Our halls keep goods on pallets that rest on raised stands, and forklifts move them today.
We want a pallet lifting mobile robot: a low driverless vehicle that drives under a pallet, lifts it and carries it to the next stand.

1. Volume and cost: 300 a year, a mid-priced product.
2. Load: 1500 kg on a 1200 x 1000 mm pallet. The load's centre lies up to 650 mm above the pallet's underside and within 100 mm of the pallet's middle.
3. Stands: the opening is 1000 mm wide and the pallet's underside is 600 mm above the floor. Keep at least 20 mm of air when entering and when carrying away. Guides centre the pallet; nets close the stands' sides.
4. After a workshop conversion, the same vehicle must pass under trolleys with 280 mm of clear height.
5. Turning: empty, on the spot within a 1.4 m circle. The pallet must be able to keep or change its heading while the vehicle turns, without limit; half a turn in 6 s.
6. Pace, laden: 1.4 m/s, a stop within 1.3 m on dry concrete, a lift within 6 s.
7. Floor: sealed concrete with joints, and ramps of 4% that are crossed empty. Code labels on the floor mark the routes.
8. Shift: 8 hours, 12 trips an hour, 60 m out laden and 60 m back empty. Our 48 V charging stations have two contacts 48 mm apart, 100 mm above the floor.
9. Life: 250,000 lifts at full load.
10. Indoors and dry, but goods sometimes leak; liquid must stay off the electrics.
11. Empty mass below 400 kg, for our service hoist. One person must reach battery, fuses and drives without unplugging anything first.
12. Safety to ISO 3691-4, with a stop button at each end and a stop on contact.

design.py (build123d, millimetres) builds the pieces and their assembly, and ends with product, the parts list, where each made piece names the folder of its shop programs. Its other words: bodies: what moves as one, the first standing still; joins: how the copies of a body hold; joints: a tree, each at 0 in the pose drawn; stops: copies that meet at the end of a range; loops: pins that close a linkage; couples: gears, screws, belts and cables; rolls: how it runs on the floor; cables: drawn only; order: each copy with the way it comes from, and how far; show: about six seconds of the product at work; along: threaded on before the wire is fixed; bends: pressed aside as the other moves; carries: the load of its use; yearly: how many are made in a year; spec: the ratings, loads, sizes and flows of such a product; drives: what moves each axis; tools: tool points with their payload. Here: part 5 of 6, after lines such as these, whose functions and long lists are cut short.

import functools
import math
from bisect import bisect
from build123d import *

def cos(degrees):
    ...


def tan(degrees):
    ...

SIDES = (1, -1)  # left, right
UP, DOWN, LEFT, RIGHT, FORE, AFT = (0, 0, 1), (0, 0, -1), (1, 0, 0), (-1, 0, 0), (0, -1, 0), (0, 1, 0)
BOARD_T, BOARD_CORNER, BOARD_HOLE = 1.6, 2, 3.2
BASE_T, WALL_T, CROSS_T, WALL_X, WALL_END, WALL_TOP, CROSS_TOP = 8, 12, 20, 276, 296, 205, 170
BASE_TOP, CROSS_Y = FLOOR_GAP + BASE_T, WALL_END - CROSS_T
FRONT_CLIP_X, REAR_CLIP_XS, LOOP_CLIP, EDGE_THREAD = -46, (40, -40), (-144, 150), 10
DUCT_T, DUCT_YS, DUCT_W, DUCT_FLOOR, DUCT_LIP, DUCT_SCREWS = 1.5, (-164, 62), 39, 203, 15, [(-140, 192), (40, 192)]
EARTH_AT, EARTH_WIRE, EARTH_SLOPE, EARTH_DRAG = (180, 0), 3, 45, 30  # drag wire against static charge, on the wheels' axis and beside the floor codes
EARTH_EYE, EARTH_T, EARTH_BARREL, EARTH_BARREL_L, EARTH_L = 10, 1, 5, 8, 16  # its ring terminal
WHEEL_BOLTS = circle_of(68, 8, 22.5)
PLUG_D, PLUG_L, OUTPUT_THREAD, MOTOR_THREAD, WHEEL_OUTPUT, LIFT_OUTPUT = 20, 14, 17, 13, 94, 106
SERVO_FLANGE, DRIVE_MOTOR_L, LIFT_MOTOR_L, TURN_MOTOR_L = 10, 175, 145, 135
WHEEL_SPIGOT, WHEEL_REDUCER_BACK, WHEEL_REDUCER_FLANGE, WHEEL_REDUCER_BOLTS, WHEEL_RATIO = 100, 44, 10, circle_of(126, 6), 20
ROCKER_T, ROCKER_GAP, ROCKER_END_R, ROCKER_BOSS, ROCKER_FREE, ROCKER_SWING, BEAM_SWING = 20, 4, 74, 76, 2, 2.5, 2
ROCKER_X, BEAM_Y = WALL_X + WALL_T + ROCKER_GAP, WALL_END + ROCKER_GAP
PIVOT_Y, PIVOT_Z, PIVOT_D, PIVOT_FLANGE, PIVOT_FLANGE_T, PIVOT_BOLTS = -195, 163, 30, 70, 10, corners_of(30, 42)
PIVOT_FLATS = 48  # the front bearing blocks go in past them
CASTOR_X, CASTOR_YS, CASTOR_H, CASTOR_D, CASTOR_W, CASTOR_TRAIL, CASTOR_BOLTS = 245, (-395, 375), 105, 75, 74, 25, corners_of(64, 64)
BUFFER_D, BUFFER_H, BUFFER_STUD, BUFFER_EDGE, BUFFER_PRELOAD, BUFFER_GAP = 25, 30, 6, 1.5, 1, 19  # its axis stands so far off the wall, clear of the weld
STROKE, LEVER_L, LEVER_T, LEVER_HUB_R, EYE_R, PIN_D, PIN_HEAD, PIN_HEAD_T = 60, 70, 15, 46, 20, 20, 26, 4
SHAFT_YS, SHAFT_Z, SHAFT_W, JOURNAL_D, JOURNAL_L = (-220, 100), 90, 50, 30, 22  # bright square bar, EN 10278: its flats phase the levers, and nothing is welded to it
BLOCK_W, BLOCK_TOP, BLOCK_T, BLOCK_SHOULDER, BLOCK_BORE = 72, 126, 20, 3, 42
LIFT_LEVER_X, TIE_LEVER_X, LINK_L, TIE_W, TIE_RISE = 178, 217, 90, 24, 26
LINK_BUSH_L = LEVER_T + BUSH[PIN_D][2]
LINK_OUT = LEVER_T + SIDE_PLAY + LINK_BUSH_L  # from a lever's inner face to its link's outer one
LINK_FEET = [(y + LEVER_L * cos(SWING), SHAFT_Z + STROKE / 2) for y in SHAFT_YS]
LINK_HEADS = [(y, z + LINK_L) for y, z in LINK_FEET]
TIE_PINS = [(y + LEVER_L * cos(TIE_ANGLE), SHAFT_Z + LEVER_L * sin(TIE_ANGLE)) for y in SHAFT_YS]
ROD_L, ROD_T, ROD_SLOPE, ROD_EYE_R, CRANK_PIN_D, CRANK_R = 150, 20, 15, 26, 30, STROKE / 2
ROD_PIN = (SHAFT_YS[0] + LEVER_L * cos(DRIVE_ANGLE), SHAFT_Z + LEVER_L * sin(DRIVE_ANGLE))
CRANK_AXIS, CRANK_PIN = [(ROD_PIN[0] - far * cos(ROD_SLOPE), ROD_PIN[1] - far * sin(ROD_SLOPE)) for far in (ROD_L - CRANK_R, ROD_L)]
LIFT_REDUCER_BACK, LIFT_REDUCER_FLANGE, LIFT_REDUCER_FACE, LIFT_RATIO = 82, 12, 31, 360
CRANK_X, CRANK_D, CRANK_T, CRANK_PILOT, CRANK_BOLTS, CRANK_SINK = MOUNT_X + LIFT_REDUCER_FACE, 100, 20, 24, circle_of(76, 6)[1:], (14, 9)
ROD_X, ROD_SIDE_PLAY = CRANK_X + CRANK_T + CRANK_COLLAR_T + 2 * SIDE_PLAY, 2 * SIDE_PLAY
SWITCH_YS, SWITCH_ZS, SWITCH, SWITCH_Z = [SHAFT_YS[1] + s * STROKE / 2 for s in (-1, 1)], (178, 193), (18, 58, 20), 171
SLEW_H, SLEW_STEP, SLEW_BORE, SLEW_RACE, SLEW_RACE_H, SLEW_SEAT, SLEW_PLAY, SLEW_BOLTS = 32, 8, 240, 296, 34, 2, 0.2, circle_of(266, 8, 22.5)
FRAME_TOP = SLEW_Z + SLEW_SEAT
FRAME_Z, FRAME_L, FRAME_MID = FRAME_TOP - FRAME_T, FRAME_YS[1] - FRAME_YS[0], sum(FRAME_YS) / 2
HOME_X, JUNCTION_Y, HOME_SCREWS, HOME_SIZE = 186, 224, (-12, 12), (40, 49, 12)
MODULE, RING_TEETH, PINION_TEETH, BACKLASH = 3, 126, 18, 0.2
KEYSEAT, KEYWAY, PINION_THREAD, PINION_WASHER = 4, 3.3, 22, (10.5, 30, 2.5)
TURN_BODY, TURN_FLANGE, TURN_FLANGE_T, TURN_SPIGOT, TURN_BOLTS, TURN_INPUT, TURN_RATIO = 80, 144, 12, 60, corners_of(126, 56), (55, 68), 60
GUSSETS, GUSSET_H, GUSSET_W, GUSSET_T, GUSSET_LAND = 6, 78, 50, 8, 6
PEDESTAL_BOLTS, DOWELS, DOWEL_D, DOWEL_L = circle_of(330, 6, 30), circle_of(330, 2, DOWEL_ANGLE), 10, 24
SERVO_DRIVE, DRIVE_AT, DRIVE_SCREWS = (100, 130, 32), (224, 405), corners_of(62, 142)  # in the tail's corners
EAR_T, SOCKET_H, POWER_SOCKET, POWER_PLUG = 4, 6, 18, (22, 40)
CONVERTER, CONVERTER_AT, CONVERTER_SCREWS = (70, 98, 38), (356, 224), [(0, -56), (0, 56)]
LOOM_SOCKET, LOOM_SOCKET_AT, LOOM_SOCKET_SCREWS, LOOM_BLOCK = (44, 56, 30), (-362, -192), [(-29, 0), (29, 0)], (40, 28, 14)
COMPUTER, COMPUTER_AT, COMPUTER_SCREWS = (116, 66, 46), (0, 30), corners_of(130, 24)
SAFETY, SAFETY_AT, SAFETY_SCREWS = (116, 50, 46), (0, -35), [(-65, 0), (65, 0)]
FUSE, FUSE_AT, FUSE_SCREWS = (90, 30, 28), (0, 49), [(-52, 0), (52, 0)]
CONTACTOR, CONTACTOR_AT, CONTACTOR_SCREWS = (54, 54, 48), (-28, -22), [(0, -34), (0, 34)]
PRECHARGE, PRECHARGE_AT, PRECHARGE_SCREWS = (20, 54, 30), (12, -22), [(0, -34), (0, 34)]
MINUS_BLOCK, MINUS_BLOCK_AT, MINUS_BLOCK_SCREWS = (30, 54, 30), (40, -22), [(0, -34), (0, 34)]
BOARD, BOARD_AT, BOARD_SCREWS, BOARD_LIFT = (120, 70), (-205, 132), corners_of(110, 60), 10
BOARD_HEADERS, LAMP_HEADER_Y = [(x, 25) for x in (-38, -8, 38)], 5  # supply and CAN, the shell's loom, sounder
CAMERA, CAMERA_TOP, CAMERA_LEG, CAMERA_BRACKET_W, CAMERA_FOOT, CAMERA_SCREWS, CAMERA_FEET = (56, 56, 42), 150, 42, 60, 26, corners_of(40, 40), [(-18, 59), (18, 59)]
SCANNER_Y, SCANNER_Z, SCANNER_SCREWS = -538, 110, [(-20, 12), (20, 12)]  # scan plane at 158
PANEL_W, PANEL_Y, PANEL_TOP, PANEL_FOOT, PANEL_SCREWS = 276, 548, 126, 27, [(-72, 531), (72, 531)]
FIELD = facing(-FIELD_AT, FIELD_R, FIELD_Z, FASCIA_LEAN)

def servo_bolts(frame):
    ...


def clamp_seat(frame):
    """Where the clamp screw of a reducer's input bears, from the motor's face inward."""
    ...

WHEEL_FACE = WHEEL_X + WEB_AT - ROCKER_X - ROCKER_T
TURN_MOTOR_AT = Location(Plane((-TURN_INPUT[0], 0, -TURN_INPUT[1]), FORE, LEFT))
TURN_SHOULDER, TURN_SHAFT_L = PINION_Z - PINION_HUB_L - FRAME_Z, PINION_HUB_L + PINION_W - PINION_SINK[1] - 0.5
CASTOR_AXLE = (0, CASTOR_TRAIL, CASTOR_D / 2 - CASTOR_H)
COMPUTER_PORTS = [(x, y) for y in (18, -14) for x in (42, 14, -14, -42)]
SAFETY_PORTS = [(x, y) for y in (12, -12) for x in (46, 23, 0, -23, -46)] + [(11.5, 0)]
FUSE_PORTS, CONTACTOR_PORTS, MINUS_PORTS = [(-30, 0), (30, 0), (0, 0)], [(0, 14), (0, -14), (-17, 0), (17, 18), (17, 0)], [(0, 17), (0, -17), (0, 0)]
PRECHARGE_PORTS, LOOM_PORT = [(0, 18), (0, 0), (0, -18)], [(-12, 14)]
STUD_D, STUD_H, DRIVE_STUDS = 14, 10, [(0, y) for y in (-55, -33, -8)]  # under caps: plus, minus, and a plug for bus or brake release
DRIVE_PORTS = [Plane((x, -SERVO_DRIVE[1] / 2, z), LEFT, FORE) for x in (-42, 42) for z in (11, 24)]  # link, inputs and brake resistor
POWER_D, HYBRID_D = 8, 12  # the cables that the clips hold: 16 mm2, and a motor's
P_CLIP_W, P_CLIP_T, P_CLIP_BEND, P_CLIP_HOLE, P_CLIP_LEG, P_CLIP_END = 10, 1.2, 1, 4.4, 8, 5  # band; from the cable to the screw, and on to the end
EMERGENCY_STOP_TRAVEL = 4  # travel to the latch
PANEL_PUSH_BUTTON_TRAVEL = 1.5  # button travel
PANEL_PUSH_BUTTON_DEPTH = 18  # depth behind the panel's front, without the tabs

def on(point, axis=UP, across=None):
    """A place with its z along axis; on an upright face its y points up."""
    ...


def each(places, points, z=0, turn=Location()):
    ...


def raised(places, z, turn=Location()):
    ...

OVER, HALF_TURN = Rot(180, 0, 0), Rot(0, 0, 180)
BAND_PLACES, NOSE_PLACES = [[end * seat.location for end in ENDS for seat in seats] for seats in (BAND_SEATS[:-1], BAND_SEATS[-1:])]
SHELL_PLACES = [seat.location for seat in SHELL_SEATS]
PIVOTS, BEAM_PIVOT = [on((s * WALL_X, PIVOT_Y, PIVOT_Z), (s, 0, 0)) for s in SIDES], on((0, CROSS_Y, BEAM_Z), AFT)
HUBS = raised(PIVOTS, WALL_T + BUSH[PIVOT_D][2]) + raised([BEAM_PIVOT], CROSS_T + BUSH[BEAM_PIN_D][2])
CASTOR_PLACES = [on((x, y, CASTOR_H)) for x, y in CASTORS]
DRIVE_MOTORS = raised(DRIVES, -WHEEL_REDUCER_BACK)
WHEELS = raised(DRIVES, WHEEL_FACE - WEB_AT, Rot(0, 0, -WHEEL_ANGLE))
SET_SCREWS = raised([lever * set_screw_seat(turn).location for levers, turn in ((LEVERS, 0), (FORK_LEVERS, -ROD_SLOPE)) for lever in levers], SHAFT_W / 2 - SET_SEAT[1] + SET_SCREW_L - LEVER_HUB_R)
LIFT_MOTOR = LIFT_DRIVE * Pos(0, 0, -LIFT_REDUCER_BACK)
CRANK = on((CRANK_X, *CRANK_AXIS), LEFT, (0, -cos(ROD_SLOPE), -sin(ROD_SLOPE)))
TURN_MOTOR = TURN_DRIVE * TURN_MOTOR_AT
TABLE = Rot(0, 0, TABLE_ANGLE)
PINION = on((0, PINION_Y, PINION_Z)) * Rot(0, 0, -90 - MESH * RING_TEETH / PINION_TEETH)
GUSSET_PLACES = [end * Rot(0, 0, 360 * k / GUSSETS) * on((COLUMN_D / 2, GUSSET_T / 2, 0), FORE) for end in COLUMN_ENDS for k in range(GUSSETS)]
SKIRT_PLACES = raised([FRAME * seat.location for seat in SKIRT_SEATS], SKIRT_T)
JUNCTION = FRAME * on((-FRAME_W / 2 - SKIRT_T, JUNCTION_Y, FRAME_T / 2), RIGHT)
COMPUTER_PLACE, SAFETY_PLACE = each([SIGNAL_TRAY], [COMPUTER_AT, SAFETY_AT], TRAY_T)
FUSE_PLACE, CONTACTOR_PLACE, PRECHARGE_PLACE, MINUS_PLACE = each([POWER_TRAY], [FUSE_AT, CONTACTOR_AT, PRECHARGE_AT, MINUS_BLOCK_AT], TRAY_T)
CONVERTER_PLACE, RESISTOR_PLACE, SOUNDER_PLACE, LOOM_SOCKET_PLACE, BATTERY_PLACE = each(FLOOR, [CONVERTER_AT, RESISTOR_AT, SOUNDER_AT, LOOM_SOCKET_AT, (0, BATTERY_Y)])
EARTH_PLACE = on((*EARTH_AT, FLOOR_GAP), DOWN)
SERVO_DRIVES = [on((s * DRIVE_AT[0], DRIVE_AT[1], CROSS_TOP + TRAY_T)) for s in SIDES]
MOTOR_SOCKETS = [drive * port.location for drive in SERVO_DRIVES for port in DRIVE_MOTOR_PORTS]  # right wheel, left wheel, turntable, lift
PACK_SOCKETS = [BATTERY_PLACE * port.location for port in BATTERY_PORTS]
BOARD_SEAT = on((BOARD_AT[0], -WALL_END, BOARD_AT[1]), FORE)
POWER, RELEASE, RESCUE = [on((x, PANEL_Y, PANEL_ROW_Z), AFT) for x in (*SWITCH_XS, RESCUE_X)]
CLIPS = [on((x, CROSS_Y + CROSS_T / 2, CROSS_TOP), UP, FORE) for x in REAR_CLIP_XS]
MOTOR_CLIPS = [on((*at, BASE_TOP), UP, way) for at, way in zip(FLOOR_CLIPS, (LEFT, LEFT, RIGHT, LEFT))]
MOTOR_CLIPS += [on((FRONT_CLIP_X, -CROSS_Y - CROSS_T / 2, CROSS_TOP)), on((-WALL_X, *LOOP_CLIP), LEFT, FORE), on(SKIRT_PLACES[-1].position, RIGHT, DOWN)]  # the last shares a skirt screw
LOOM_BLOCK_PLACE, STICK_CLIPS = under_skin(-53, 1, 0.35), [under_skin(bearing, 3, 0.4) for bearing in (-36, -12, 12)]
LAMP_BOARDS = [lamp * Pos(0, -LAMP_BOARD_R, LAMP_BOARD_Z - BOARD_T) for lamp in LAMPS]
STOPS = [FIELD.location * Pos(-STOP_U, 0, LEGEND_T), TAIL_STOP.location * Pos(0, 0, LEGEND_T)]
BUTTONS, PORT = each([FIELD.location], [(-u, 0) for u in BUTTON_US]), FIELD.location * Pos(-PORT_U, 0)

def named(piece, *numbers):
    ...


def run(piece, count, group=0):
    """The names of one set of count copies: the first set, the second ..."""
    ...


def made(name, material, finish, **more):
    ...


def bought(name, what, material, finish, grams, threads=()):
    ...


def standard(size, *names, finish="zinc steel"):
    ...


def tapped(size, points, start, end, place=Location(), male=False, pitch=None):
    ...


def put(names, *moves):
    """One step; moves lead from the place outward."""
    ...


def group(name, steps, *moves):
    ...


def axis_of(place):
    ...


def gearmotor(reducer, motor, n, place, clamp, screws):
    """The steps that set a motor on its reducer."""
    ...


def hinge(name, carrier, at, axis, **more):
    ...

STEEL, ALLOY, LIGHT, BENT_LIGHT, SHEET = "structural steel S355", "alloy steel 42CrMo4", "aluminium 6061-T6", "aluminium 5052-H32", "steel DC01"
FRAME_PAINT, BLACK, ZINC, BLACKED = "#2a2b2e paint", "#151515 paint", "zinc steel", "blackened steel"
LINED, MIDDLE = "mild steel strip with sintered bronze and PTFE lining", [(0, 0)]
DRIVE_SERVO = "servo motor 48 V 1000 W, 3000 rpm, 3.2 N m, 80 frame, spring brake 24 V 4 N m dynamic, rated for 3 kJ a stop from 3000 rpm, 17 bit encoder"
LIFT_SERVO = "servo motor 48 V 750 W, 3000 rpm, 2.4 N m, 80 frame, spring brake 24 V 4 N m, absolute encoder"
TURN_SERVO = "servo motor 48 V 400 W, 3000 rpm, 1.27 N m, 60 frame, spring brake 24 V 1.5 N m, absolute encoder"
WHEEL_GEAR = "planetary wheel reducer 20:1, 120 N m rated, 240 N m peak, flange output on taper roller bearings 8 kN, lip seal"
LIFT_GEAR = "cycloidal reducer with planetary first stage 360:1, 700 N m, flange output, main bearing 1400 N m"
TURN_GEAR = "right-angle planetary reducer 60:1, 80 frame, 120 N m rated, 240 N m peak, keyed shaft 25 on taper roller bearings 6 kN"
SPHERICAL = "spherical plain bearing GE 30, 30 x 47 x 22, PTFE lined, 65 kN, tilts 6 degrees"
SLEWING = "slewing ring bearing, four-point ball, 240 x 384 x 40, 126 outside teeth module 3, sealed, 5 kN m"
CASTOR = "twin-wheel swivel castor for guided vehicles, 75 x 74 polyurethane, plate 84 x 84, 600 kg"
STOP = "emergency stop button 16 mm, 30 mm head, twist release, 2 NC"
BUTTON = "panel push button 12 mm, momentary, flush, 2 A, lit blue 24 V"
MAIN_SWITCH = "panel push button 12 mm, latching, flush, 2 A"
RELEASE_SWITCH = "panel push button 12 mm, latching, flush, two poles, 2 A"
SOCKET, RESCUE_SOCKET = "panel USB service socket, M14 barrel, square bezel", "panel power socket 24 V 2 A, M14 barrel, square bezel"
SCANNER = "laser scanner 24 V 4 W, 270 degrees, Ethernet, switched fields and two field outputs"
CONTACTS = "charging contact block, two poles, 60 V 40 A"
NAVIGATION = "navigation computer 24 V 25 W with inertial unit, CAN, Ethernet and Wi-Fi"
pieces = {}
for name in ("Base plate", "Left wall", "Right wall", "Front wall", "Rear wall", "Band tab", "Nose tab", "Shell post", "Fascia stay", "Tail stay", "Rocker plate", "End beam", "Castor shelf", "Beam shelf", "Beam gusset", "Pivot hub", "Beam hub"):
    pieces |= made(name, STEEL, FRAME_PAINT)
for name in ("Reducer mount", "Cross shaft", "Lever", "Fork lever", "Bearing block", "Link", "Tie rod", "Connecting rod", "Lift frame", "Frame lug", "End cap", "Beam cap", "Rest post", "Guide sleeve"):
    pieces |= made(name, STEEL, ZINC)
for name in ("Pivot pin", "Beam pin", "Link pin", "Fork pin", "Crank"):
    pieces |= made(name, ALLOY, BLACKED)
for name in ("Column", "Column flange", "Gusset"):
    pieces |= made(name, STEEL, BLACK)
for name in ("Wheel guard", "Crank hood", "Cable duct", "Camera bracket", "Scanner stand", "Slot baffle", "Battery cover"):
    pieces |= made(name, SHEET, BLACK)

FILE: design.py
for entry in (
    *[made(name, "ABS", "#4a4486 paint") for name in ("Shell", "Tail shell")],
    made("Fascia", "ABS", "#1c1c1d plastic"),
    made("Left lens", "resin", "#fff3d8 plastic"),
    made("Right lens", "resin", "#fff3d8 plastic"),
    made("Drip tray", "PA12", "black plastic"),
    made("Front band", BENT_LIGHT, "aluminium"),
    made("Rear band", BENT_LIGHT, "aluminium"),
    made("Wheel centre", "ductile iron", FRAME_PAINT),
    made("Tyre", "TPU", "#2b2b2b rubber"),  # polyurethane of 93 Shore A, moulded onto the centre
    made("Wheel ring", LIGHT, "aluminium"),
    made("Hub cap", BENT_LIGHT, FRAME_PAINT),
    made("Guide pillar", "hardened shaft steel", "steel"),
    made("Frame skirt", SHEET, "#a39478 paint"),
    made("Pinion", "case-hardening steel 16MnCr5", "steel"),
    made("Lifting plate", LIGHT, "#8d8a86 paint"),
    made("Deck", LIGHT, BLACK),
    made("Deck pad", "rubber NBR", "black rubber"),
    *[made(name, LIGHT, "aluminium") for name in ("Power tray", "Signal tray", "Drive tray")],
    made("Interface board", "FR4", "green plastic"),
    made("Lamp board", "FR4", "white plastic"),
    standard("ISO4762 M3x6", "Board screw"),
    standard("ISO4762 M3x8", "Scanner screw"),
    standard("ISO4762 M4x8", "Device screw", "Drive screw"),
    standard("ISO4762 M4x12", "Unit screw", "Turn clamp screw"),
    standard("ISO4762 M4x20", "Switch screw", "Turn motor screw"),
    standard("ISO4762 M5x10", "Bracket screw"),
    standard("ISO4762 M5x20", "Motor screw"),
    standard("ISO4762 M5x16", "Clamp screw"),
    standard("ISO4762 M6x12", "Battery screw"),
    standard("ISO4762 M8x16", "Guide screw"),
    standard("ISO4762 M8x20", "Pivot screw"),
    standard("ISO4762 M8x25", "Wheel reducer screw", "Wheel screw", "Crank screw", "Turn reducer screw"),
    standard("ISO4762 M8x30", "Lift reducer screw", "Castor screw"),
    standard("ISO4762 M10x35", "Slewing screw", "Mount screw"),
    standard("ISO4762 M12x16", "Stop screw"),
    standard("ISO4762 M16x30", "Pillar screw"),
    standard("ISO7089 M12", "Stop washer"),
    standard("ISO7380 M4x10", "Skirt screw", "Camera screw", "Baffle screw", "Hood screw", "Duct screw", "Clip screw"),
    standard("ISO7380 M4x20", "Charge block screw"),
    standard("ISO7380 M4x25", "Frame block screw"),
    standard("ISO7380 M5x8", "Guard screw", "Earth screw"),
    standard("ISO7380 M5x10", "Band screw"),
    standard("ISO7380 M5x10", "Shell screw", "Nose screw", finish=BLACKED),
    standard("ISO7380 M5x12", "Ring screw", finish=BLACKED),
    standard("ISO7380 M10x20", "Pinion screw"),
    standard("ISO10642 M5x16", "Tray screw"),
    standard("ISO10642 M8x20", "Rest post screw", "Mount foot screw"),
    standard("ISO10642 M8x25", "Lug screw"),
    standard("ISO10642 M10x25", "End cap screw"),
    standard("ISO10642 M10x30", "Block screw", "Beam screw"),
    standard("ISO10642 M12x35", "Deck screw"),
    standard("ISO4017 M12x35", "Pedestal bolt"),
    standard("ISO4017 M12x45", "Rest bolt"),
    standard("ISO4032 M4", "Baffle nut", "Charge block nut"),
    standard("ISO4032 M12", "Deck nut", "Rest nut"),
    standard("ISO4026 M6x20", "Lever screw"),
    standard("ISO4026 M12x12", "Home flag"),
    standard("TAPPING 2.9x9.5", "Lamp screw"),
    standard("ISO2338 10x24", "Pedestal dowel", "Mount dowel", "Block dowel", finish="steel"),
    standard("ISO2338 10x30", "Crank dowel", finish="steel"),
    bought("Pivot shim", "shim ring 30 x 42 x 1, steel, DIN 988", "steel", "steel", 5),
    bought("Beam shim", "shim ring 50 x 62 x 1, steel, DIN 988", "steel", "steel", 8),
    bought("Cable clip", "nylon P-clip 8 mm, 10 wide, M4, black", "pa6", "black plastic", 0.8),
    bought("Motor cable clip", "nylon P-clip 12 mm, 10 wide, M4, black", "pa6", "black plastic", 1),
    bought("Lamp lead clip", "self-adhesive cable clip 4 mm, base 16 x 16", "pa6", "black plastic", 0.8),
    bought("Grommet", "oval sleeve grommet 70 x 30 for a 12 mm wall", "rubber EPDM", "black rubber", 8),
    bought("Pinion washer", "large washer ISO 7093 M10, 10.5 x 30 x 2.5", "steel", ZINC, 12),
    bought("Pinion key", "parallel key DIN6885 A 8 x 7 x 28, steel C45", "steel C45", "steel", 12),
    bought("Circlip", "shaft circlip DIN 471 20 x 1.2, groove 19 x 1.3", "spring steel", BLACKED, 1.3),
    bought("Crank circlip", "shaft circlip DIN 471 30 x 1.5, groove 28.6 x 1.6", "spring steel", BLACKED, 3.3),
    bought("Standoff", "brass board spacer M3 x 10 with a 6 mm stud", "brass", "brass", 2, tapped(3, MIDDLE, 0, -6, male=True) + tapped(3, MIDDLE, BOARD_LIFT, 3)),
    bought("Pivot bush", "flanged composite bush 30 x 34 x 16, flange 42", LINED, "tin-plated steel", 31),
    bought("Beam bush", "flanged composite bush 50 x 55 x 22, flange 65", LINED, "tin-plated steel", 88),
    bought("Guide bush", "flanged composite bush 40 x 44 x 26, flange 53", LINED, "tin-plated steel", 64),
    bought("Shaft bearing", SPHERICAL, "bearing steel", "steel", 80),
    bought("Shaft bearing ball", SPHERICAL, "bearing steel", "chrome", 80),
    bought("Buffer", "polyurethane rubber buffer 25 x 30, 90 Shore A, 700 N/mm, with steel end plates and an M6 x 8 stud", "polyurethane rubber", "#b5651d rubber", 35, tapped(BUFFER_STUD, MIDDLE, 0, -BASE_T, male=True)),
    bought("Earth terminal", "M5 ring terminal, crimped on an antistatic drag wire of 3 mm stainless rope", "stainless steel 304", "steel", 2),
    bought("Drain hose", "silicone hose 10 x 14, cut to length", "silicone", "#d8d8d0 rubber", 19),
    bought("Link bush", "flanged composite bush 20 x 23 x 16.5, flange 30", LINED, "tin-plated steel", 16),
    bought("Big end bush", "plain PTFE-lined bush ISO 3547, 30 x 34 x 20", LINED, "tin-plated steel", 30),
    bought("Small end bush", "plain PTFE-lined bush ISO 3547, 20 x 23 x 20", LINED, "tin-plated steel", 15),
    bought("Castor plate", CASTOR, "steel", ZINC, 650, tapped(8, CASTOR_BOLTS, 0, -8)),
    bought("Castor fork", CASTOR, "steel", ZINC, 550),
    bought("Castor wheels", CASTOR, "polyurethane on steel", "#303030 plastic", 950),
    bought("Drive motor", DRIVE_SERVO, "aluminium", BLACK, 3400),
    bought("Drive motor shaft", DRIVE_SERVO, "steel", "steel", 900),
    bought("Lift motor", LIFT_SERVO, "aluminium", BLACK, 2500),
    bought("Lift motor shaft", LIFT_SERVO, "steel", "steel", 880),
    bought("Turn motor", TURN_SERVO, "aluminium", BLACK, 1350),
    bought("Turn motor shaft", TURN_SERVO, "steel", "steel", 380),
    bought("Wheel reducer", WHEEL_GEAR, "steel", "steel", 3200, tapped(5, servo_bolts(80), -WHEEL_REDUCER_BACK, MOTOR_THREAD - WHEEL_REDUCER_BACK)),
    bought("Wheel reducer input", WHEEL_GEAR, "steel", "steel", 350, tapped(5, MIDDLE, -4.8, -20, clamp_seat(80))),
    bought("Wheel reducer output", WHEEL_GEAR, "steel", "steel", 1700, tapped(8, WHEEL_BOLTS, WHEEL_FACE, WHEEL_FACE - OUTPUT_THREAD)),
    bought("Lift reducer", LIFT_GEAR, "steel", "#5d6670 paint", 7600, tapped(5, servo_bolts(80), -LIFT_REDUCER_BACK, MOTOR_THREAD - LIFT_REDUCER_BACK)),
    bought("Lift reducer input", LIFT_GEAR, "steel", "steel", 400, tapped(5, MIDDLE, -4.8, -20, clamp_seat(80))),
    bought("Lift reducer output", LIFT_GEAR, "steel", "steel", 1200, tapped(8, CRANK_BOLTS, LIFT_REDUCER_FACE, LIFT_REDUCER_FACE - OUTPUT_THREAD)),
    bought("Turn reducer", TURN_GEAR, "aluminium", "aluminium", 3100, tapped(4, servo_bolts(60), 0, 12, TURN_MOTOR_AT)),
    bought("Turn reducer input", TURN_GEAR, "steel", "steel", 170, tapped(4, MIDDLE, -3.8, -15, clamp_seat(60))),
    bought("Turn reducer output", TURN_GEAR, "steel", "steel", 1000, tapped(10, MIDDLE, TURN_SHOULDER + TURN_SHAFT_L, TURN_SHOULDER + TURN_SHAFT_L - PINION_THREAD)),
    bought("Slewing ring", SLEWING, "bearing steel", "steel", 5600),
    bought("Slewing gear", SLEWING, "bearing steel", "steel", 10400, tapped(12, PEDESTAL_BOLTS, SLEW_STEP + SLEW_H, SLEW_STEP + SLEW_H - 26)),
    bought("Battery", "lithium iron phosphate battery pack 48 V 40 Ah, 100 A, 200 A for 10 s, with protection board, thermistors, shunt, switch input and charge port", "steel", "#26405e paint", 19000),
    bought("Battery plug", "keyed single-pole push-on plug 120 A, for up to 16 mm2", "PA6", "#d2691e plastic", 30),
    bought("Servo drive", "two-axis servo drive 48 V, each 30 A and 90 A peak, CAN, safe torque off, brake and encoder outputs, chopper 100 A", "aluminium", "#33363a paint", 750),
    bought("Motor plug", "keyed hybrid push-on plug for a 12 mm motor cable, 30 A", "PA6", "black plastic", 35),
    bought("Loom socket", "connector housing with a keyed 19-pole plug, 24 V", "PA6", "black plastic", 70),
    bought("Loom block", "potted, self-adhesive splice block of a cable loom", "PA6", "black plastic", 20),
    bought("Converter", "DC-DC converter 48 V to 24 V, 240 W, fused outputs", "aluminium", "aluminium", 450),
    bought("Brake resistor", "brake resistor 0.6 ohm 200 W, 6 kW for 2 s, in an aluminium case", "aluminium", "aluminium", 400),
    bought("Sounder", "voice sounder 24 V 3 W", "ABS", "black plastic", 60),
    bought("Fuse holder", "fuse holder with a 125 A main fuse and a 10 A control fuse, 80 V", "PA6", "black plastic", 140),
    bought("Contactor", "DC contactor 80 V 150 A with a mirror contact and a tap on each main terminal, coil 24 V 4 W with suppressor", "PA6", "black plastic", 380),
    bought("Precharge relay", "precharge relay 80 V 5 A with a 22 ohm 25 W resistor, coil 24 V", "PA6", "#77797c plastic", 60),
    bought("Minus block", "terminal block 150 A", "PA6", "#2a4fa0 plastic", 110),
    bought("Computer", NAVIGATION, "aluminium", "#33363a paint", 650),
    bought("Antenna", NAVIGATION, "ABS", "black plastic", 8),
    bought("Safety controller", "two-channel safety controller 24 V 5 W, with two encoder inputs and delayed outputs", "PC", "#33363a plastic", 300),
    bought("Scanner", SCANNER, "aluminium", BLACK, 110, tapped(3, SCANNER_SCREWS, 0, 8)),
    bought("Scanner window", SCANNER, "PC", "#2f7f7a plastic", 25),
    bought("Floor camera", "code reading camera with ring light, 24 V 5 W, Ethernet", "aluminium", BLACK, 220, tapped(4, CAMERA_SCREWS, 0, -10)),
    bought("Lift switch", "inductive proximity sensor 24 V, block case, 5 mm", "PBT", "#e2c019 plastic", 40, [t for z in SWITCH_ZS for t in tapped(4, [(0, z)], 0, 12)]),
    bought("Home switch", "inductive proximity sensor 24 V, ferrous only, flat metal case, 8 mm", "zinc", "aluminium", 70),
    bought("Junction box", "cable junction box with strain relief, flat metal case", "zinc", "aluminium", 70),
    bought("Charge block", CONTACTS, "PA6", "black plastic", 120),
    bought("Charge contact", CONTACTS, "copper", "copper", 68),
    bought("Front contact edge", "safety contact edge 20 x 30 with end caps, switches within 6 mm, self-adhesive, made to shape", "rubber EPDM", "black rubber", 550),
    bought("Rear contact edge", "safety contact edge 11 x 9 with end caps, self-adhesive, made to length", "rubber EPDM", "black rubber", 190),
    bought("Stop legend", "yellow legend disc 44 mm for a stop button", "PVC", "#e0a81c plastic", 1),
    bought("Stop button body", STOP, "pa6", "black plastic", 5, tapped(16, MIDDLE, -9.5, -0.5, male=True, pitch=1)),
    bought("Stop button head", STOP, "pa6", "red plastic", 6),
    bought("Stop button nut", STOP, "pa6", "grey plastic", 1.5, tapped(16, MIDDLE, -5.9, -2, pitch=1)),
    bought("Stop button contacts", STOP, "pa6", "grey plastic", 5),
    *[bought(f"{name} body", what, "stainless steel 304", "stainless steel", 5, tapped(12, MIDDLE, 0, -12, male=True, pitch=0.75)) for name, what in (("Push button", BUTTON), ("Main switch", MAIN_SWITCH), ("Release switch", RELEASE_SWITCH))],
    *[bought(f"{name} nut", what, "nickel brass", "nickel", 1.1, tapped(12, MIDDLE, -2, -5, pitch=0.75)) for name, what in (("Push button", BUTTON), ("Main switch", MAIN_SWITCH), ("Release switch", RELEASE_SWITCH))],
    bought("Push button", BUTTON, "PC", "#6f7fe0 plastic", 0.8),
    *[bought(f"{name} button", what, "stainless steel 304", "stainless steel", 0.8) for name, what in (("Main switch", MAIN_SWITCH), ("Release switch", RELEASE_SWITCH))],
    *[bought(name, what, "nickel brass", "nickel", 14, tapped(14, MIDDLE, 0, -12, male=True, pitch=1)) for name, what in (("Service port", SOCKET), ("Rescue socket", RESCUE_SOCKET))],
    *[bought(f"{name} nut", what, "nickel brass", "nickel", 2, tapped(14, MIDDLE, 0, 3, pitch=1)) for name, what in (("Service port", SOCKET), ("Rescue socket", RESCUE_SOCKET))],
):
    pieces |= entry
for name in ("Circlip", "Crank circlip", "Cable clip", "Motor cable clip"):
    pieces[name]["flexible"] = True

HANDS, CORNERS = ("left", "right"), ("front left", "front right", "rear left", "rear right")
bodies = {"chassis": ["Base plate-1"]}
joints, couples, loops, joins = [], [], [], []


def join(kind, piece, others):
    joins.extend([piece, other, kind] for other in others)


# The chassis, rockers, beam and pedestal are MAG welded, and coated after that.
# Bushes, dowels, plugs and grommets are sold oversize and grip in their seats; they are drawn at the seat's size
WALLS = ["Left wall-1", "Right wall-1", "Front wall-1", "Rear wall-1"]
UPRIGHTS = [*run("Band tab", 8), *run("Nose tab", 2), *run("Shell post", 6), *run("Fascia stay", 3), "Tail stay-1"]
join("weld", "Base plate-1", [*WALLS, *UPRIGHTS])
join("weld", "Front wall-1", WALLS[:2])
join("weld", "Rear wall-1", WALLS[:2])
join("press", "Base plate-1", ["Mount dowel-1"])
join("press", "Battery-1", run("Battery plug", 4))
for n, wall in enumerate(WALLS[:2], 1):
    join("press", wall, [f"Grommet-{n}", *run("Block dowel", 2, n - 1), *run("Block dowel", 2, n + 1)])
    join("glue", f"Wheel guard-{n}", [f"Drip tray-{n}"])
    join("press", f"Drip tray-{n}", run("Drain hose", 2, n - 1))
    join("press", f"Guide sleeve-{n}", [f"Guide bush-{n}"])
    join("press", f"Servo drive-{n}", run("Motor plug", 2, n - 1))

CARRIERS = [(f"{hand} rocker", f"Rocker plate-{k + 1}", f"Pivot hub-{k + 1}", run("Pivot bush", 2, k), [f"Castor shelf-{k + 1}"], [k + 1]) for k, hand in enumerate(HANDS)]
CARRIERS += [("end beam", "End beam-1", "Beam hub-1", run("Beam bush", 2), run("Beam shelf", 2), [3, 4])]
for k, (carrier, plate, hub, bushes, shelves, castors) in enumerate(CARRIERS):
    swing = ROCKER_SWING if k < 2 else BEAM_SWING
    bodies[carrier] = [plate, hub, *bushes, *shelves, *named("Castor plate", *castors), *[n for c in castors for n in run("Castor screw", 4, c - 1)]]
    joints.append(hinge(carrier, "chassis", HUBS[k].position, axis_of(HUBS[k]), range=[-swing, swing], holds_by="load"))  # the floor under its wheels holds it
    join("weld", plate, [hub, *shelves])
    join("press", hub, bushes)
bodies["end beam"] += run("Beam gusset", 2)
for n in (1, 2):
    join("weld", f"Beam gusset-{n}", ["End beam-1", f"Beam shelf-{n}"])
bends = [[f"Buffer-{n}", plate] for n, plate in enumerate([*run("Rocker plate", 2), "End beam-1", "End beam-1"], 1)]
stops = [{"joint": joint["name"], "at": end, "between": [bodies[joint["name"]][0], f"Stop screw-{k + 1}"]} for k, joint in enumerate(joints) for end in joint["range"]]

for k, corner in enumerate(CORNERS):
    bodies[f"{corner} swivel"], bodies[f"{corner} castor"] = [f"Castor fork-{k + 1}"], [f"Castor wheels-{k + 1}"]
    joints.append(hinge(f"{corner} swivel", f"{HANDS[k]} rocker" if k < 2 else "end beam", CASTOR_PLACES[k].position, UP))
    joints.append(hinge(f"{corner} castor", f"{corner} swivel", CASTOR_PLACES[k].position + CASTOR_AXLE, LEFT))

for k, hand in enumerate(HANDS):
    n = k + 1
    bodies[f"{hand} rocker"] += [f"Wheel reducer-{n}", f"Drive motor-{n}", *run("Wheel reducer screw", 6, k), *run("Motor screw", 4, k)]
    bodies[f"{hand} wheel"] = [f"{piece}-{n}" for piece in ("Wheel centre", "Tyre", "Hub cap", "Wheel ring", "Wheel reducer output")] + run("Wheel screw", 8, k) + run("Ring screw", 8, k)
    bodies[f"{hand} rotor"] = [f"Drive motor shaft-{n}", f"Wheel reducer input-{n}", f"Clamp screw-{n}"]
    bodies[f"{hand} tie rod"] = [f"Tie rod-{n}", *run("Link bush", 2, 4 + k)]
    joints += [hinge(f"{hand} wheel", f"{hand} rocker", WHEELS[k].position, LEFT), hinge(f"{hand} rotor", f"{hand} rocker", DRIVE_MOTORS[k].position, LEFT)]
    couples.append({"follows": f"{hand} rotor", "drive": f"{hand} wheel", "ratio": WHEEL_RATIO, "between": [f"Wheel reducer input-{n}", f"Wheel reducer output-{n}"], "unit": True})
    join("overmould", f"Tyre-{n}", [f"Wheel centre-{n}"])
    join("clamp", f"Wheel reducer input-{n}", [f"Drive motor shaft-{n}"])
    join("press", f"Tie rod-{n}", run("Link bush", 2, 4 + k))

bodies["lift crank"] = ["Crank-1", "Lift reducer output-1", "Crank circlip-1", *run("Crank screw", 5), *run("Crank dowel", 2)]
bodies["lift rotor"] = ["Lift motor shaft-1", "Lift reducer input-1", "Clamp screw-3"]
bodies["connecting rod"] = ["Connecting rod-1", "Big end bush-1", "Small end bush-1"]
joints += [hinge("lift crank", "chassis", CRANK.position, LEFT, range=[0, 180]), hinge("lift rotor", "chassis", LIFT_MOTOR.position, LEFT), hinge("connecting rod", "lift crank", (ROD_X, *CRANK_PIN), LEFT)]
couples.append({"follows": "lift rotor", "drive": "lift crank", "ratio": LIFT_RATIO, "between": ["Lift reducer input-1", "Lift reducer output-1"], "unit": True})
loops.append({"between": ["connecting rod", "front shaft"], "at": [ROD_X + ROD_T / 2, *ROD_PIN], "axis": list(LEFT)})
join("clamp", "Lift reducer input-1", ["Lift motor shaft-1"])
join("glue", "Crank-1", run("Crank dowel", 2))  # pushed in by hand with anaerobic retaining compound, so that no press loads the reducer's bearings
join("press", "Connecting rod-1", ["Big end bush-1", "Small end bush-1"])
for k, end in enumerate(("front", "rear")):
    bodies[f"{end} shaft"] = [f"Cross shaft-{k + 1}", *run("Lever", 4, k), *run("Lever screw", 4, k), *run("Link pin", 4, k), *run("Circlip", 4, k), *run("Shaft bearing ball", 2, k)]
    joints.append(hinge(f"{end} shaft", "chassis", (0, SHAFT_YS[k], SHAFT_Z), LEFT))
bodies["front shaft"] += [*run("Fork lever", 2), *named("Lever screw", 9, 10), "Fork pin-1", "Circlip-13"]
join("press", "Fork lever-2", ["Fork pin-1"])
for n in range(1, 13):
    join("press", f"Lever-{n}" if n < 9 else f"Frame lug-{n - 8}", [f"Link pin-{n}"])
for s, hand in zip(SIDES, HANDS):
    x = s * (TIE_LEVER_X + LINK_OUT - LINK_BUSH_L / 2)
    joints.append(hinge(f"{hand} tie rod", "front shaft", (x, *TIE_PINS[0]), LEFT))
    loops.append({"between": [f"{hand} tie rod", "rear shaft"], "at": [x, *TIE_PINS[1]], "axis": list(LEFT)})
for k, corner in enumerate(CORNERS):
    x = SIDES[k % 2] * (LIFT_LEVER_X + LINK_OUT - LINK_BUSH_L / 2)
    bodies[f"{corner} link"] = [f"Link-{k + 1}", *run("Link bush", 2, k)]
    joints.append(hinge(f"{corner} link", corner.split()[0] + " shaft", (x, *LINK_FEET[k // 2]), LEFT))
    loops.append({"between": [f"{corner} link", "lift frame"], "at": [x, *LINK_HEADS[k // 2]], "axis": list(LEFT)})
    join("press", f"Link-{k + 1}", run("Link bush", 2, k))
    join("press", f"Bearing block-{k + 1}", [f"Shaft bearing-{k + 1}"])

bodies["lift frame"] = [
    "Lift frame-1", *run("Frame lug", 4), *run("Lug screw", 8), *run("Link pin", 4, 2), *run("Circlip", 4, 2), *run("Guide pillar", 2), *run("Pillar screw", 2), *run("Rest bolt", 2), *run("Rest nut", 2),
    *run("Frame skirt", 2), *run("Skirt screw", 7), "Motor cable clip-7", "Clip screw-9", "Home switch-1", "Junction box-1", *run("Frame block screw", 4), "Slewing ring-1", *run("Slewing screw", 8),
    "Turn reducer-1", *run("Turn reducer screw", 4), "Turn motor-1", *run("Turn motor screw", 4),
]
bodies["turntable"] = [
    "Lifting plate-1", "Slewing gear-1", "Home flag-1", *run("Pedestal dowel", 2), *run("Column flange", 2), "Column-1", *run("Gusset", 12), *run("Pedestal bolt", 6),
    "Deck-1", *run("Deck screw", 6), *run("Deck nut", 6), "Deck pad-1",
]
bodies["pinion"] = ["Pinion-1", "Turn reducer output-1", "Pinion key-1", "Pinion washer-1", "Pinion screw-1"]
bodies["turn rotor"] = ["Turn motor shaft-1", "Turn reducer input-1", "Turn clamp screw-1"]

joints += [
    {"name": "lift", "type": "slide", "on": "chassis", "moves": "lift frame", "at": [0, 0, FRAME_Z], "axis": list(UP), "range": [-STROKE, 0]},
    hinge("turntable", "lift frame", (0, 0, FRAME_TOP), UP),
    hinge("pinion", "lift frame", PINION.position, UP),
    hinge("turn rotor", "lift frame", TURN_MOTOR.position, LEFT),
]
stops.append({"joint": "lift", "at": -STROKE, "between": ["Rest bolt-1", "Rest post-1"]})  # both ends are the crank's dead centres; the bolts are set to just touch
couples += [
    {"follows": "pinion", "drive": "turntable", "ratio": -RING_TEETH / PINION_TEETH, "between": ["Pinion-1", "Slewing gear-1"]},
    {"follows": "turn rotor", "drive": "pinion", "ratio": TURN_RATIO, "between": ["Turn reducer input-1", "Turn reducer output-1"], "unit": True},
]
join("clamp", "Turn reducer input-1", ["Turn motor shaft-1"])
join("glue", "Turn reducer output-1", ["Pinion-1"])  # slid on by hand; anaerobic retaining compound keeps hub and key from fretting as the table reverses
join("weld", "Column-1", run("Column flange", 2) + run("Gusset", 12))
for k in range(2):
    join("weld", f"Column flange-{k + 1}", run("Gusset", GUSSETS, k))
join("press", "Slewing gear-1", run("Pedestal dowel", 2))  # on the bench, with the anvil under the toothed ring
join("glue", "Deck-1", ["Deck pad-1"])
join("glue", "Shell-1", ["Fascia-1", "Left lens-1", "Right lens-1", "Loom block-1", *run("Lamp lead clip", 3)])
join("glue", "Front band-1", ["Front contact edge-1"])
join("glue", "Rear band-1", ["Rear contact edge-1"])
for name, head, place, travel in [
    *[(f"{end} stop", f"Stop button head-{k + 1}", STOPS[k], EMERGENCY_STOP_TRAVEL) for k, end in enumerate(("front", "rear"))],
    *[(f"{job} button", f"Push button-{k + 1}", BUTTONS[k], PANEL_PUSH_BUTTON_TRAVEL) for k, job in enumerate(("start", "reset"))],
    ("main switch", "Main switch button-1", POWER, PANEL_PUSH_BUTTON_TRAVEL),
    ("brake release", "Release switch button-1", RELEASE, PANEL_PUSH_BUTTON_TRAVEL),
]:
    bodies[name] = [head]
    joints.append({"name": name, "type": "slide", "on": "chassis", "moves": name, "at": list(place.position), "axis": list(axis_of(place * OVER)), "range": [0, travel]})  # stops and switches latch, the others spring back

# ---- Order of assembly
OUT, IN = (LEFT, RIGHT), (RIGHT, LEFT)  # by side
order = [put("Base plate-1"), *[put(wall, UP, 200) for wall in WALLS], put(UPRIGHTS, UP, 200)]
order += [put("Mount dowel-1", UP, 200), put("Reducer mount-1", UP, 200), put(run("Mount screw", 3), AFT, 40, UP, 150), put(run("Mount foot screw", 2), DOWN, 25)]
for k, (place, pin, screws) in enumerate([*[(PIVOTS[j], f"Pivot pin-{j + 1}", run("Pivot screw", 4, j)) for j in range(2)], (BEAM_PIVOT, "Beam pin-1", run("Beam screw", 6))]):
    way, back = axis_of(place), axis_of(place * OVER)
    order += [put(f"Stop washer-{k + 1}", way, 5, UP, 150), put(f"Stop screw-{k + 1}", way, 20, UP, 150), put(pin, back, 72, UP, 180), put(screws, back, 35, UP, 180)]
order += [put(run("Motor cable clip", 4), UP, 200), put(named("Clip screw", 3, 4, 5, 6), UP, 200)]
order += [put(["Converter-1", "Brake resistor-1", "Sounder-1"], UP, 200), put(run("Unit screw", 6), UP, 200)]
order += [put(run("Standoff", 4), FORE, 15, UP, 120), put("Interface board-1", FORE, 5, UP, 120), put(run("Board screw", 4), FORE, 15, UP, 120)]
shafts, ties = [], []
for k, end in enumerate(("front", "rear")):
    steps = [put(f"Cross shaft-{k + 1}")]
    if k == 0:
        steps += [put("Fork lever-1", LEFT, 200), put("Lever screw-9", axis_of(SET_SCREWS[8]), 25)]
        fork = [put("Fork lever-2"), put("Fork pin-1", LEFT, 65), *group("connecting rod", [put("Connecting rod-1"), put(["Big end bush-1", "Small end bush-1"], RIGHT, 25)], RIGHT, 50)]
        steps += [*group("fork", fork, LEFT, 200), put("Lever screw-10", axis_of(SET_SCREWS[9]), 25), put("Circlip-13", RIGHT, 8, UP, 100)]
    for j, n in enumerate(range(4 * k + 1, 4 * k + 5)):
        steps += [*group(f"lever {n}", [put(f"Lever-{n}"), put(f"Link pin-{n}", IN[j % 2], 40)], OUT[j % 2], 110), put(f"Lever screw-{n}", axis_of(SET_SCREWS[n - 1]), 25)]
    shafts.append({"group": f"{end} shaft", "steps": steps})
for k, hand in enumerate(HANDS):
    ties.append([*group(f"{hand} tie rod", [put(f"Tie rod-{k + 1}"), put(run("Link bush", 2, 4 + k), IN[k], 20)], OUT[k], 50)])
steps = [shafts[0], put("@front shaft"), *ties[0], shafts[1], put("@rear shaft", RIGHT, 25, DOWN, 120), *ties[1], put(named("Circlip", 3, 7), LEFT, 30), put(named("Circlip", 4, 8), RIGHT, 30)]
for k, corner in enumerate(CORNERS):
    steps += group(f"{corner} block", [put(f"Bearing block-{k + 1}"), put([f"Shaft bearing-{k + 1}", f"Shaft bearing ball-{k + 1}"], IN[k % 2], 25)], OUT[k % 2], 25)
PAST_PIVOTS, CLIMB = PIVOT_Y - SHAFT_YS[0] + (PIVOT_FLATS + BLOCK_W) / 2 + 2, (0, 28, 10)  # the last of the way aft climbs, so that the connecting rod clears the floor of its slot
order += group("cross shafts", steps, AFT, PAST_PIVOTS - CLIMB[1], CLIMB, 1, UP, 200)
order += [put(run(piece, count, k), OUT[k % 2], *((130,) if k < 2 else (35, UP, 180))) for piece, count in (("Block dowel", 2), ("Block screw", 4)) for k in range(4)]
for n in (1, 2):
    order += group(f"guide {n}", [put(f"Guide sleeve-{n}"), put(f"Guide bush-{n}", UP, 30)], UP, 4, IN[n - 1], 20, AFT, 15, UP, 200)
order += [put(run("Guide screw", 8), UP, 200), put(run("Rest post", 2), UP, 200), put(run("Rest post screw", 2), DOWN, 25)]
steps = [*gearmotor("Lift reducer", "Lift motor", 1, LIFT_MOTOR, "Clamp screw-3", run("Motor screw", 4, 2)), put("Crank-1", LEFT, 20), put(run("Crank screw", 5), LEFT, 40), put(run("Crank dowel", 2), LEFT, 40)]
order += [*group("lift gearmotor", steps, RIGHT, 85, UP, 200), put(named("Lift reducer screw", 1, 8), RIGHT, 130, UP, 200), put(run("Lift reducer screw", 8)[1:-1], RIGHT, 270, UP, 200)]
order += [put("Crank circlip-1", LEFT, 10, UP, 140), put("Crank hood-1", UP, 200), put(run("Hood screw", 2), UP, 200)]
order += [put(run("Buffer", 4), UP, 200), put("Cable duct-1", RIGHT, 1, UP, 60), put(run("Duct screw", 2), RIGHT, 130)]
for k, (carrier, plate, hub, bushes, shelves, castors) in enumerate(CARRIERS):
    way, back = axis_of(HUBS[k]), axis_of(HUBS[k] * OVER)
    shim, end_cap = (f"Pivot shim-{k + 1}", f"End cap-{k + 1}") if k < 2 else ("Beam shim-1", "Beam cap-1")
    welded = [put(shelves, DOWN, 100)] if k < 2 else [put(shelves, AFT, 20), put(run("Beam gusset", 2), UP, 40)]
    steps = [put(plate), put(hub, way, 40), *welded, put(bushes[0], back, 25), put(bushes[1], way, 25)]
    if k < 2:
        steps += group(f"{HANDS[k]} gearmotor", gearmotor("Wheel reducer", "Drive motor", k + 1, DRIVE_MOTORS[k], f"Clamp screw-{k + 1}", run("Motor screw", 4, k)), way, 260)
        steps += [put(run("Wheel reducer screw", 6, k), way, 90)]
    order += [*group(carrier, steps, way, 50, *((UP, 10, way, 210) if k < 2 else (UP, 200)))]
    order += [put(shim, way, 5, UP, 180), put(end_cap, way, 5, UP, 180), put(f"End cap screw-{k + 1}", way, 30, UP, 180)]
for k in range(4):
    order += [put([f"Castor {part}-{k + 1}" for part in ("plate", "fork", "wheels")], DOWN, 110), put(run("Castor screw", 4, k), UP, 100)]
order += [put("Earth terminal-1", DOWN, 25), put("Earth screw-1", DOWN, 25)]
for k, hand in enumerate(HANDS):
    order += group(f"{hand} wheel", [put(f"Wheel centre-{k + 1}"), put(f"Tyre-{k + 1}", OUT[k], 70)], OUT[k], 90)
    order += [put(run("Wheel screw", 8, k), OUT[k], 50), put(f"Hub cap-{k + 1}", OUT[k], 25), put(f"Wheel ring-{k + 1}", OUT[k], 25), put(run("Ring screw", 8, k), OUT[k], 30)]
order += [*group("camera", [put("Camera bracket-1"), put("Floor camera-1", DOWN, 130), put(run("Camera screw", 4), UP, 20)], FORE, 10, UP, 200), put(run("Bracket screw", 2), UP, 200)]
order += [put(run("Lift switch", 2), UP, 160), put(run("Switch screw", 4), RIGHT, 25, UP, 130), put("Motor cable clip-6", LEFT, 8, UP, 100), put("Clip screw-8", LEFT, 12, UP, 100)]
order += [put([*run("Cable clip", 2), "Motor cable clip-5"], UP, 100), put(named("Clip screw", 1, 2, 7), UP, 100)]
steps = [put("Lift frame-1")]
for k, corner in enumerate(CORNERS):
    steps += group(f"{corner} lug", [put(f"Frame lug-{k + 1}"), put(f"Link pin-{9 + k}", IN[k % 2], 45)], DOWN, 60)
steps += [put(run("Lug screw", 8), UP, 30), put(run("Guide pillar", 2), DOWN, 70), put(run("Pillar screw", 2), UP, 35)]
steps += [*group("slewing ring", [put(["Slewing ring-1", "Slewing gear-1"]), put(run("Pedestal dowel", 2), UP, 30)], UP, 45), put(run("Slewing screw", 8), UP, 50)]
reducer, *motor = gearmotor("Turn reducer", "Turn motor", 1, TURN_MOTOR, "Turn clamp screw-1", run("Turn motor screw", 4))
steps += [put(reducer["put"], DOWN, 220), put(run("Turn reducer screw", 4), DOWN, 170), *motor]
steps += [put("Pinion key-1", tuple(Plane(PINION).x_dir), 4, UP, 40), put("Pinion-1", UP, 50), put("Pinion washer-1", UP, 20), put("Pinion screw-1", UP, 30)]
steps += [put(run("Frame skirt", 2), UP, 60), *[put(f"Skirt screw-{k + 1}", axis_of(place), 20) for k, place in enumerate(SKIRT_PLACES[:-1])], put("Motor cable clip-7", RIGHT, 20), put("Clip screw-9", RIGHT, 20)]
steps += [put("Home switch-1", FORE, 20), put(run("Frame block screw", 2), FORE, 30), put("Junction box-1", RIGHT, 20), put(run("Frame block screw", 2, 1), RIGHT, 30)]
order += group("lift frame", steps, UP, 200)
for k, corner in enumerate(CORNERS):
    order += group(f"{corner} link", [put(f"Link-{k + 1}"), put(run("Link bush", 2, k), IN[k % 2], 20)], OUT[k % 2], 22 if k < 2 else 42, UP, 220)
    order += [put(named("Circlip", 4 * (k // 2) + k % 2 + 1, 9 + k), OUT[k % 2], 15 if k < 2 else 28, UP, 220)]
order += [put(run("Rest nut", 2), UP, 45), put(run("Rest bolt", 2), UP, 60)]
order += [put("Grommet-1", LEFT, 15, UP, 220), put("Grommet-2", RIGHT, 15, UP, 220), put("Loom socket-1", RIGHT, 100), put(named("Unit screw", 7, 8), UP, 45, RIGHT, 100)]
order += [put("Power tray-1", LEFT, 130), put(run("Tray screw", 4), LEFT, 130), put(["Fuse holder-1", "Contactor-1", "Precharge relay-1", "Minus block-1"], LEFT, 130), put(run("Device screw", 8), LEFT, 130)]
order += [put("Signal tray-1", RIGHT, 130), put(run("Tray screw", 4, 1), RIGHT, 130), put(["Computer-1", *run("Antenna", 2)], RIGHT, 130), put("Safety controller-1", RIGHT, 130), put(run("Device screw", 14)[8:], RIGHT, 130)]
order += [put("Wheel guard-1", LEFT, 9, UP, 280), put("Wheel guard-2", RIGHT, 9, UP, 280), put(run("Guard screw", 8), UP, 280), put(run("Drip tray", 2), UP, 100)]
order += [{"put": run("Drain hose", 4), "in_place": "threaded"}, put(run("Drive tray", 2), UP, 100), put(run("Tray screw", 4, 2), UP, 100)]
order += [put(run("Servo drive", 2), UP, 80), put(run("Drive screw", 8), UP, 80), put(run("Motor plug", 4), FORE, 10, UP, 80), put("Battery-1", AFT, 12, UP, 280), put(run("Battery screw", 4), UP, 280)]
order += [put(named("Battery plug", 1, 2), LEFT, 250), put("Battery plug-3", LEFT, 10, AFT, 100), put("Battery plug-4", RIGHT, 10, AFT, 100)]
steps = [put("Scanner stand-1"), put(["Scanner-1", "Scanner window-1"], UP, 20), put(run("Scanner screw", 2), DOWN, 90), put("Slot baffle-1", AFT, 40), put(run("Baffle screw", 2), AFT, 40), put(run("Baffle nut", 2), FORE, 80)]
order += [*group("scanner", steps, UP, 280), put(named("Bracket screw", 3, 4), UP, 280)]
steps = [put("Battery cover-1"), put(["Scanner-2", "Scanner window-2"], UP, 20), put(run("Scanner screw", 2, 1), DOWN, 12, FORE, 30), put(["Charge block-1", *run("Charge contact", 2)], AFT, 20), put(run("Charge block screw", 2), AFT, 30)]
steps += [*[put([f"{name} switch body-1", f"{name} switch button-1"], AFT, 30) for name in ("Main", "Release")], put("Rescue socket-1", AFT, 30)]
steps += [put([*run("Charge block nut", 2), "Main switch nut-1", "Release switch nut-1", "Rescue socket nut-1"], FORE, 30)]
order += [*group("battery cover", steps, AFT, 5, UP, 280), put(named("Bracket screw", 5, 6), UP, 280)]
panel = [
    [put(f"Stop legend-{n}", way, 20), put([f"Stop button body-{n}", f"Stop button head-{n}"], way, 30), put(f"Stop button nut-{n}", back, 20), put(f"Stop button contacts-{n}", back, 10, *aside)]
    for n, place, aside in ((1, STOPS[0], ()), (2, STOPS[1], (UP, 40))) for way, back in [(axis_of(place), axis_of(place * OVER))]
]
order += panel[1]
order += [put("Front band-1", FORE, 520), put("Rear band-1", AFT, 520), *[put(f"Band screw-{k + 1}", axis_of(place), 20) for k, place in enumerate(BAND_PLACES)]]
order += [put("Nose screw-1", FORE, 20), put("Nose screw-2", AFT, 20), put("Front contact edge-1", FORE, 300), put("Rear contact edge-1", AFT, 300)]
order += [put("Lifting plate-1", UP, 30), put("Home flag-1", UP, 20)]
steps = [put("Column flange-1"), put("Column-1", UP, 20), put("Column flange-2", UP, 20), *[put(f"Gusset-{k + 1}", tuple(Plane(place).x_dir), 70) for k, place in enumerate(GUSSET_PLACES)]]
OUTWARD = [tuple((TABLE * Pos(x, y)).position.normalized()) for x, y in PEDESTAL_BOLTS]
order += [*group("pedestal", steps, UP, 30), *[put(f"Pedestal bolt-{k + 1}", UP, 45, way, 250) for k, way in enumerate(OUTWARD)], put("Deck-1", UP, 20), put(run("Deck screw", 6), UP, 45)]
order += [*[put(f"Deck nut-{k + 1}", DOWN, 25, way, 250) for k, way in enumerate(OUTWARD)], put("Deck pad-1", UP, 10)]
steps = [put("Shell-1")]
for k, side in enumerate(("Left", "Right")):
    steps += group(f"{HANDS[k]} lamp", [put(f"{side} lens-1"), put(f"Lamp board-{k + 1}", DOWN, 10), put(run("Lamp screw", 2, k), DOWN, 15)], DOWN, 150)
way, back = axis_of(PORT), axis_of(PORT * OVER)
steps += [put("Fascia-1", FORE, 200), *panel[0], put("Loom block-1", LEFT, 40), put(run("Lamp lead clip", 3), DOWN, 40)]
steps += [*[put([f"Push button body-{n}", f"Push button-{n}"], way, 30) for n in (1, 2)], put("Service port-1", way, 30), put([*run("Push button nut", 2), "Service port nut-1"], back, 30)]
order += [*group("shell", steps, FORE, 600), put("Tail shell-1", AFT, 600), *[put(f"Shell screw-{k + 1}", axis_of(place), 20) for k, place in enumerate(SHELL_PLACES)]]

# ---- Harness
# Leads end in keyed plugs, glands or ring terminals, and are tied to clips, duct and each other; the small plugs and the ties are not drawn
BEND = 3.5  # a cable's bends, in diameters
RED, BLUE, ORANGE, GREY, DARK, BROWN = "#b3261e rubber", "#24408e rubber", "#d2691e rubber", "#77797c rubber", "black rubber", "#5a4334 rubber"


def cable(d, finish, *corners, rides=None, body="lift frame", free=False):
    """A cable through these corners, which are rounded; from corner number rides on, it moves with body, and if free it bows past that corner."""
    points, through = [Vector(c) for c in corners], []
    ways = [(q - p).normalized() for p, q in zip(points, points[1:])]
    for k, point in enumerate(points):
        before, after = ways[max(k - 1, 0)], ways[min(k, len(ways) - 1)]
        turn, stations = before.get_angle(after) / 2, [(point, after)]
        if free and k == rides:
            continue
        if turn > 1:
            leg, sag = BEND * d * tan(turn), BEND * d * (1 / cos(turn) - 1)
            stations = [(point - before * leg, before), (point + (after - before).normalized() * sag, (before + after).normalized()), (point + after * leg, after)]
        through += [["chassis" if rides is None or k < rides else body, list(at), list(way)] for at, way in stations]
    return {"d": d, "finish": finish, "through": through}


def leaving(place, out=20):
    """The two corners of a lead that leaves a socket squarely."""
    return [place.position, (place * Pos(0, 0, out)).position]


def entering(place, out=20):
    return leaving(place, out)[::-1]


def sockets(place, size, ports):
    return each([place], ports, size[2] + SOCKET_H)


def held(clip, along, d=HYBRID_D):
    """A point on the line that a clip holds its cable in."""
    return (clip * Pos(-d / 2 - P_CLIP_LEG, along, d / 2 + P_CLIP_T)).position


def forward(socket, lane, out):
    """From the signal tray into one of the duct's eight lanes."""
    x, z = -ROCKER_X - 6 - 7 * (lane % 4), DUCT_FLOOR + 3 + 8 * (lane // 4)
    return [*leaving(socket, out), (socket.position.X - out, 140, z - 8 * (out > 42)), (x, 70, z)]


def inward(socket, out, y, z):
    """From the signal tray down to the grommet in the side wall."""
    return [*leaving(socket, out), (socket.position.X - out, y, z)]


def to_floor(plug, out=42, aside=0):
    """From a drive's plug over the rear wall and down."""
    start, bend = leaving(plug, out)
    return [start, bend, (bend.X + aside, bend.Y, LYING)]


def across(stud, y):
    """The left half of a link between the drives' studs."""
    return [Vector(p) for p in (stud - (STUD_D / 2, 0, 0), (188, stud.Y, stud.Z), (188 - (stud.Y - y) * tan(40), y, stud.Z), (REAR_CLIP_XS[0] + 20, y, held(CLIPS[0], 0, POWER_D).Z))]


def to_control(k, u, depth, top, high):
    """From the loom block along the inside of the corner, and from above onto a control's back."""
    start, bend = leaving(LOOM_TAILS[k], 36)
    return [start, bend, *[(FIELD.location * Pos(-along, up, -deep)).position for along, up, deep in ((105, high, depth + 4), (u, high, depth), (u, top, depth))]]


LYING = BASE_TOP + HYBRID_D / 2 + P_CLIP_T
FUSE_OUT, FUSE_IN, FUSE_CONTROL = sockets(FUSE_PLACE, FUSE, FUSE_PORTS)
MAIN_IN, MAIN_OUT, COIL, PACK_TAP, DRIVE_TAP = sockets(CONTACTOR_PLACE, CONTACTOR, CONTACTOR_PORTS)
MINUS_IN, MINUS_OUT, MINUS_CONTROL = sockets(MINUS_PLACE, MINUS_BLOCK, MINUS_PORTS)
PRECHARGE_IN, PRECHARGE_OUT, PRECHARGE_COIL, LOOM_PLUG = sockets(PRECHARGE_PLACE, PRECHARGE, PRECHARGE_PORTS) + sockets(LOOM_SOCKET_PLACE, LOOM_SOCKET, LOOM_PORT)
PC, SAFE = sockets(COMPUTER_PLACE, COMPUTER, COMPUTER_PORTS), sockets(SAFETY_PLACE, SAFETY, SAFETY_PORTS)
LEFT_DRIVE, RIGHT_DRIVE = [raised([drive * port.location for port in DRIVE_PORTS], SOCKET_H) for drive in SERVO_DRIVES]
PLUS_STUD, MINUS_STUD, RELEASE_STUD, _, _, BUS_STUD = [stud.position for stud in each(SERVO_DRIVES, DRIVE_STUDS, SERVO_DRIVE[2] + STUD_H / 2)]
RIGHT_OUT, LEFT_OUT, TURN_OUT, LIFT_OUT = raised(MOTOR_SOCKETS, POWER_PLUG[1])
PACK = raised(PACK_SOCKETS[:4], POWER_PLUG[1]) + raised(PACK_SOCKETS[4:], SOCKET_H)
HEADERS = each([BOARD_SEAT], BOARD_HEADERS, BOARD_LIFT + BOARD_T)
LAMP_LEADS = [board * on((0, LAMP_HEADER_Y, BOARD_T + 2), AFT) for board in LAMP_BOARDS]
WHEEL_PLUGS = [on(plug.position - (0, 0, PLUG_D / 2), DOWN) for plug in raised(DRIVE_MOTORS, -DRIVE_MOTOR_L - PLUG_L / 2)]
LIFT_PLUG, TURN_PLUG = on((LIFT_MOTOR * Pos(0, 0, -LIFT_MOTOR_L - PLUG_L / 2)).position + (0, 0, PLUG_D / 2)), TURN_MOTOR * Pos(0, 0, -TURN_MOTOR_L - PLUG_L) * OVER
LOOM_IN = LOOM_BLOCK_PLACE * on((8, LOOM_BLOCK[1] / 2, LOOM_BLOCK[2] / 2 + 2), AFT)
LOOM_TAILS = [LOOM_BLOCK_PLACE * on((-LOOM_BLOCK[0] / 2, up, LOOM_BLOCK[2] - 4), RIGHT) for up in (-11.5, -7, -2.5, 2, 7, 11.5)]
LOOM_FACE, CONVERTER_FACE, CONVERTER_TOP = LOOM_SOCKET_AT[1] - LOOM_SOCKET[1] / 2, CONVERTER_AT[0] - CONVERTER[0] / 2, BASE_TOP + CONVERTER[2]
JUNCTION_X, UNDER_FRAME, TAB_Y = JUNCTION.position.X - HOME_SIZE[2] / 2, FRAME_Z - 3, PANEL_Y - PANEL_PUSH_BUTTON_DEPTH - 3
RISER, LOOP_END = held(MOTOR_CLIPS[5], 0), held(MOTOR_CLIPS[6], 0)  # the turn motor's cable bows between these two clips
EARTH_LEAD = leaving(EARTH_PLACE * on((0, -EARTH_L, EARTH_T / 2 + EARTH_BARREL / 2), FORE), 8)
EARTH_HEEL = EARTH_LEAD[1] + Vector(0, 1 / tan(EARTH_SLOPE), -1) * (EARTH_LEAD[1].Z - EARTH_WIRE / 2)
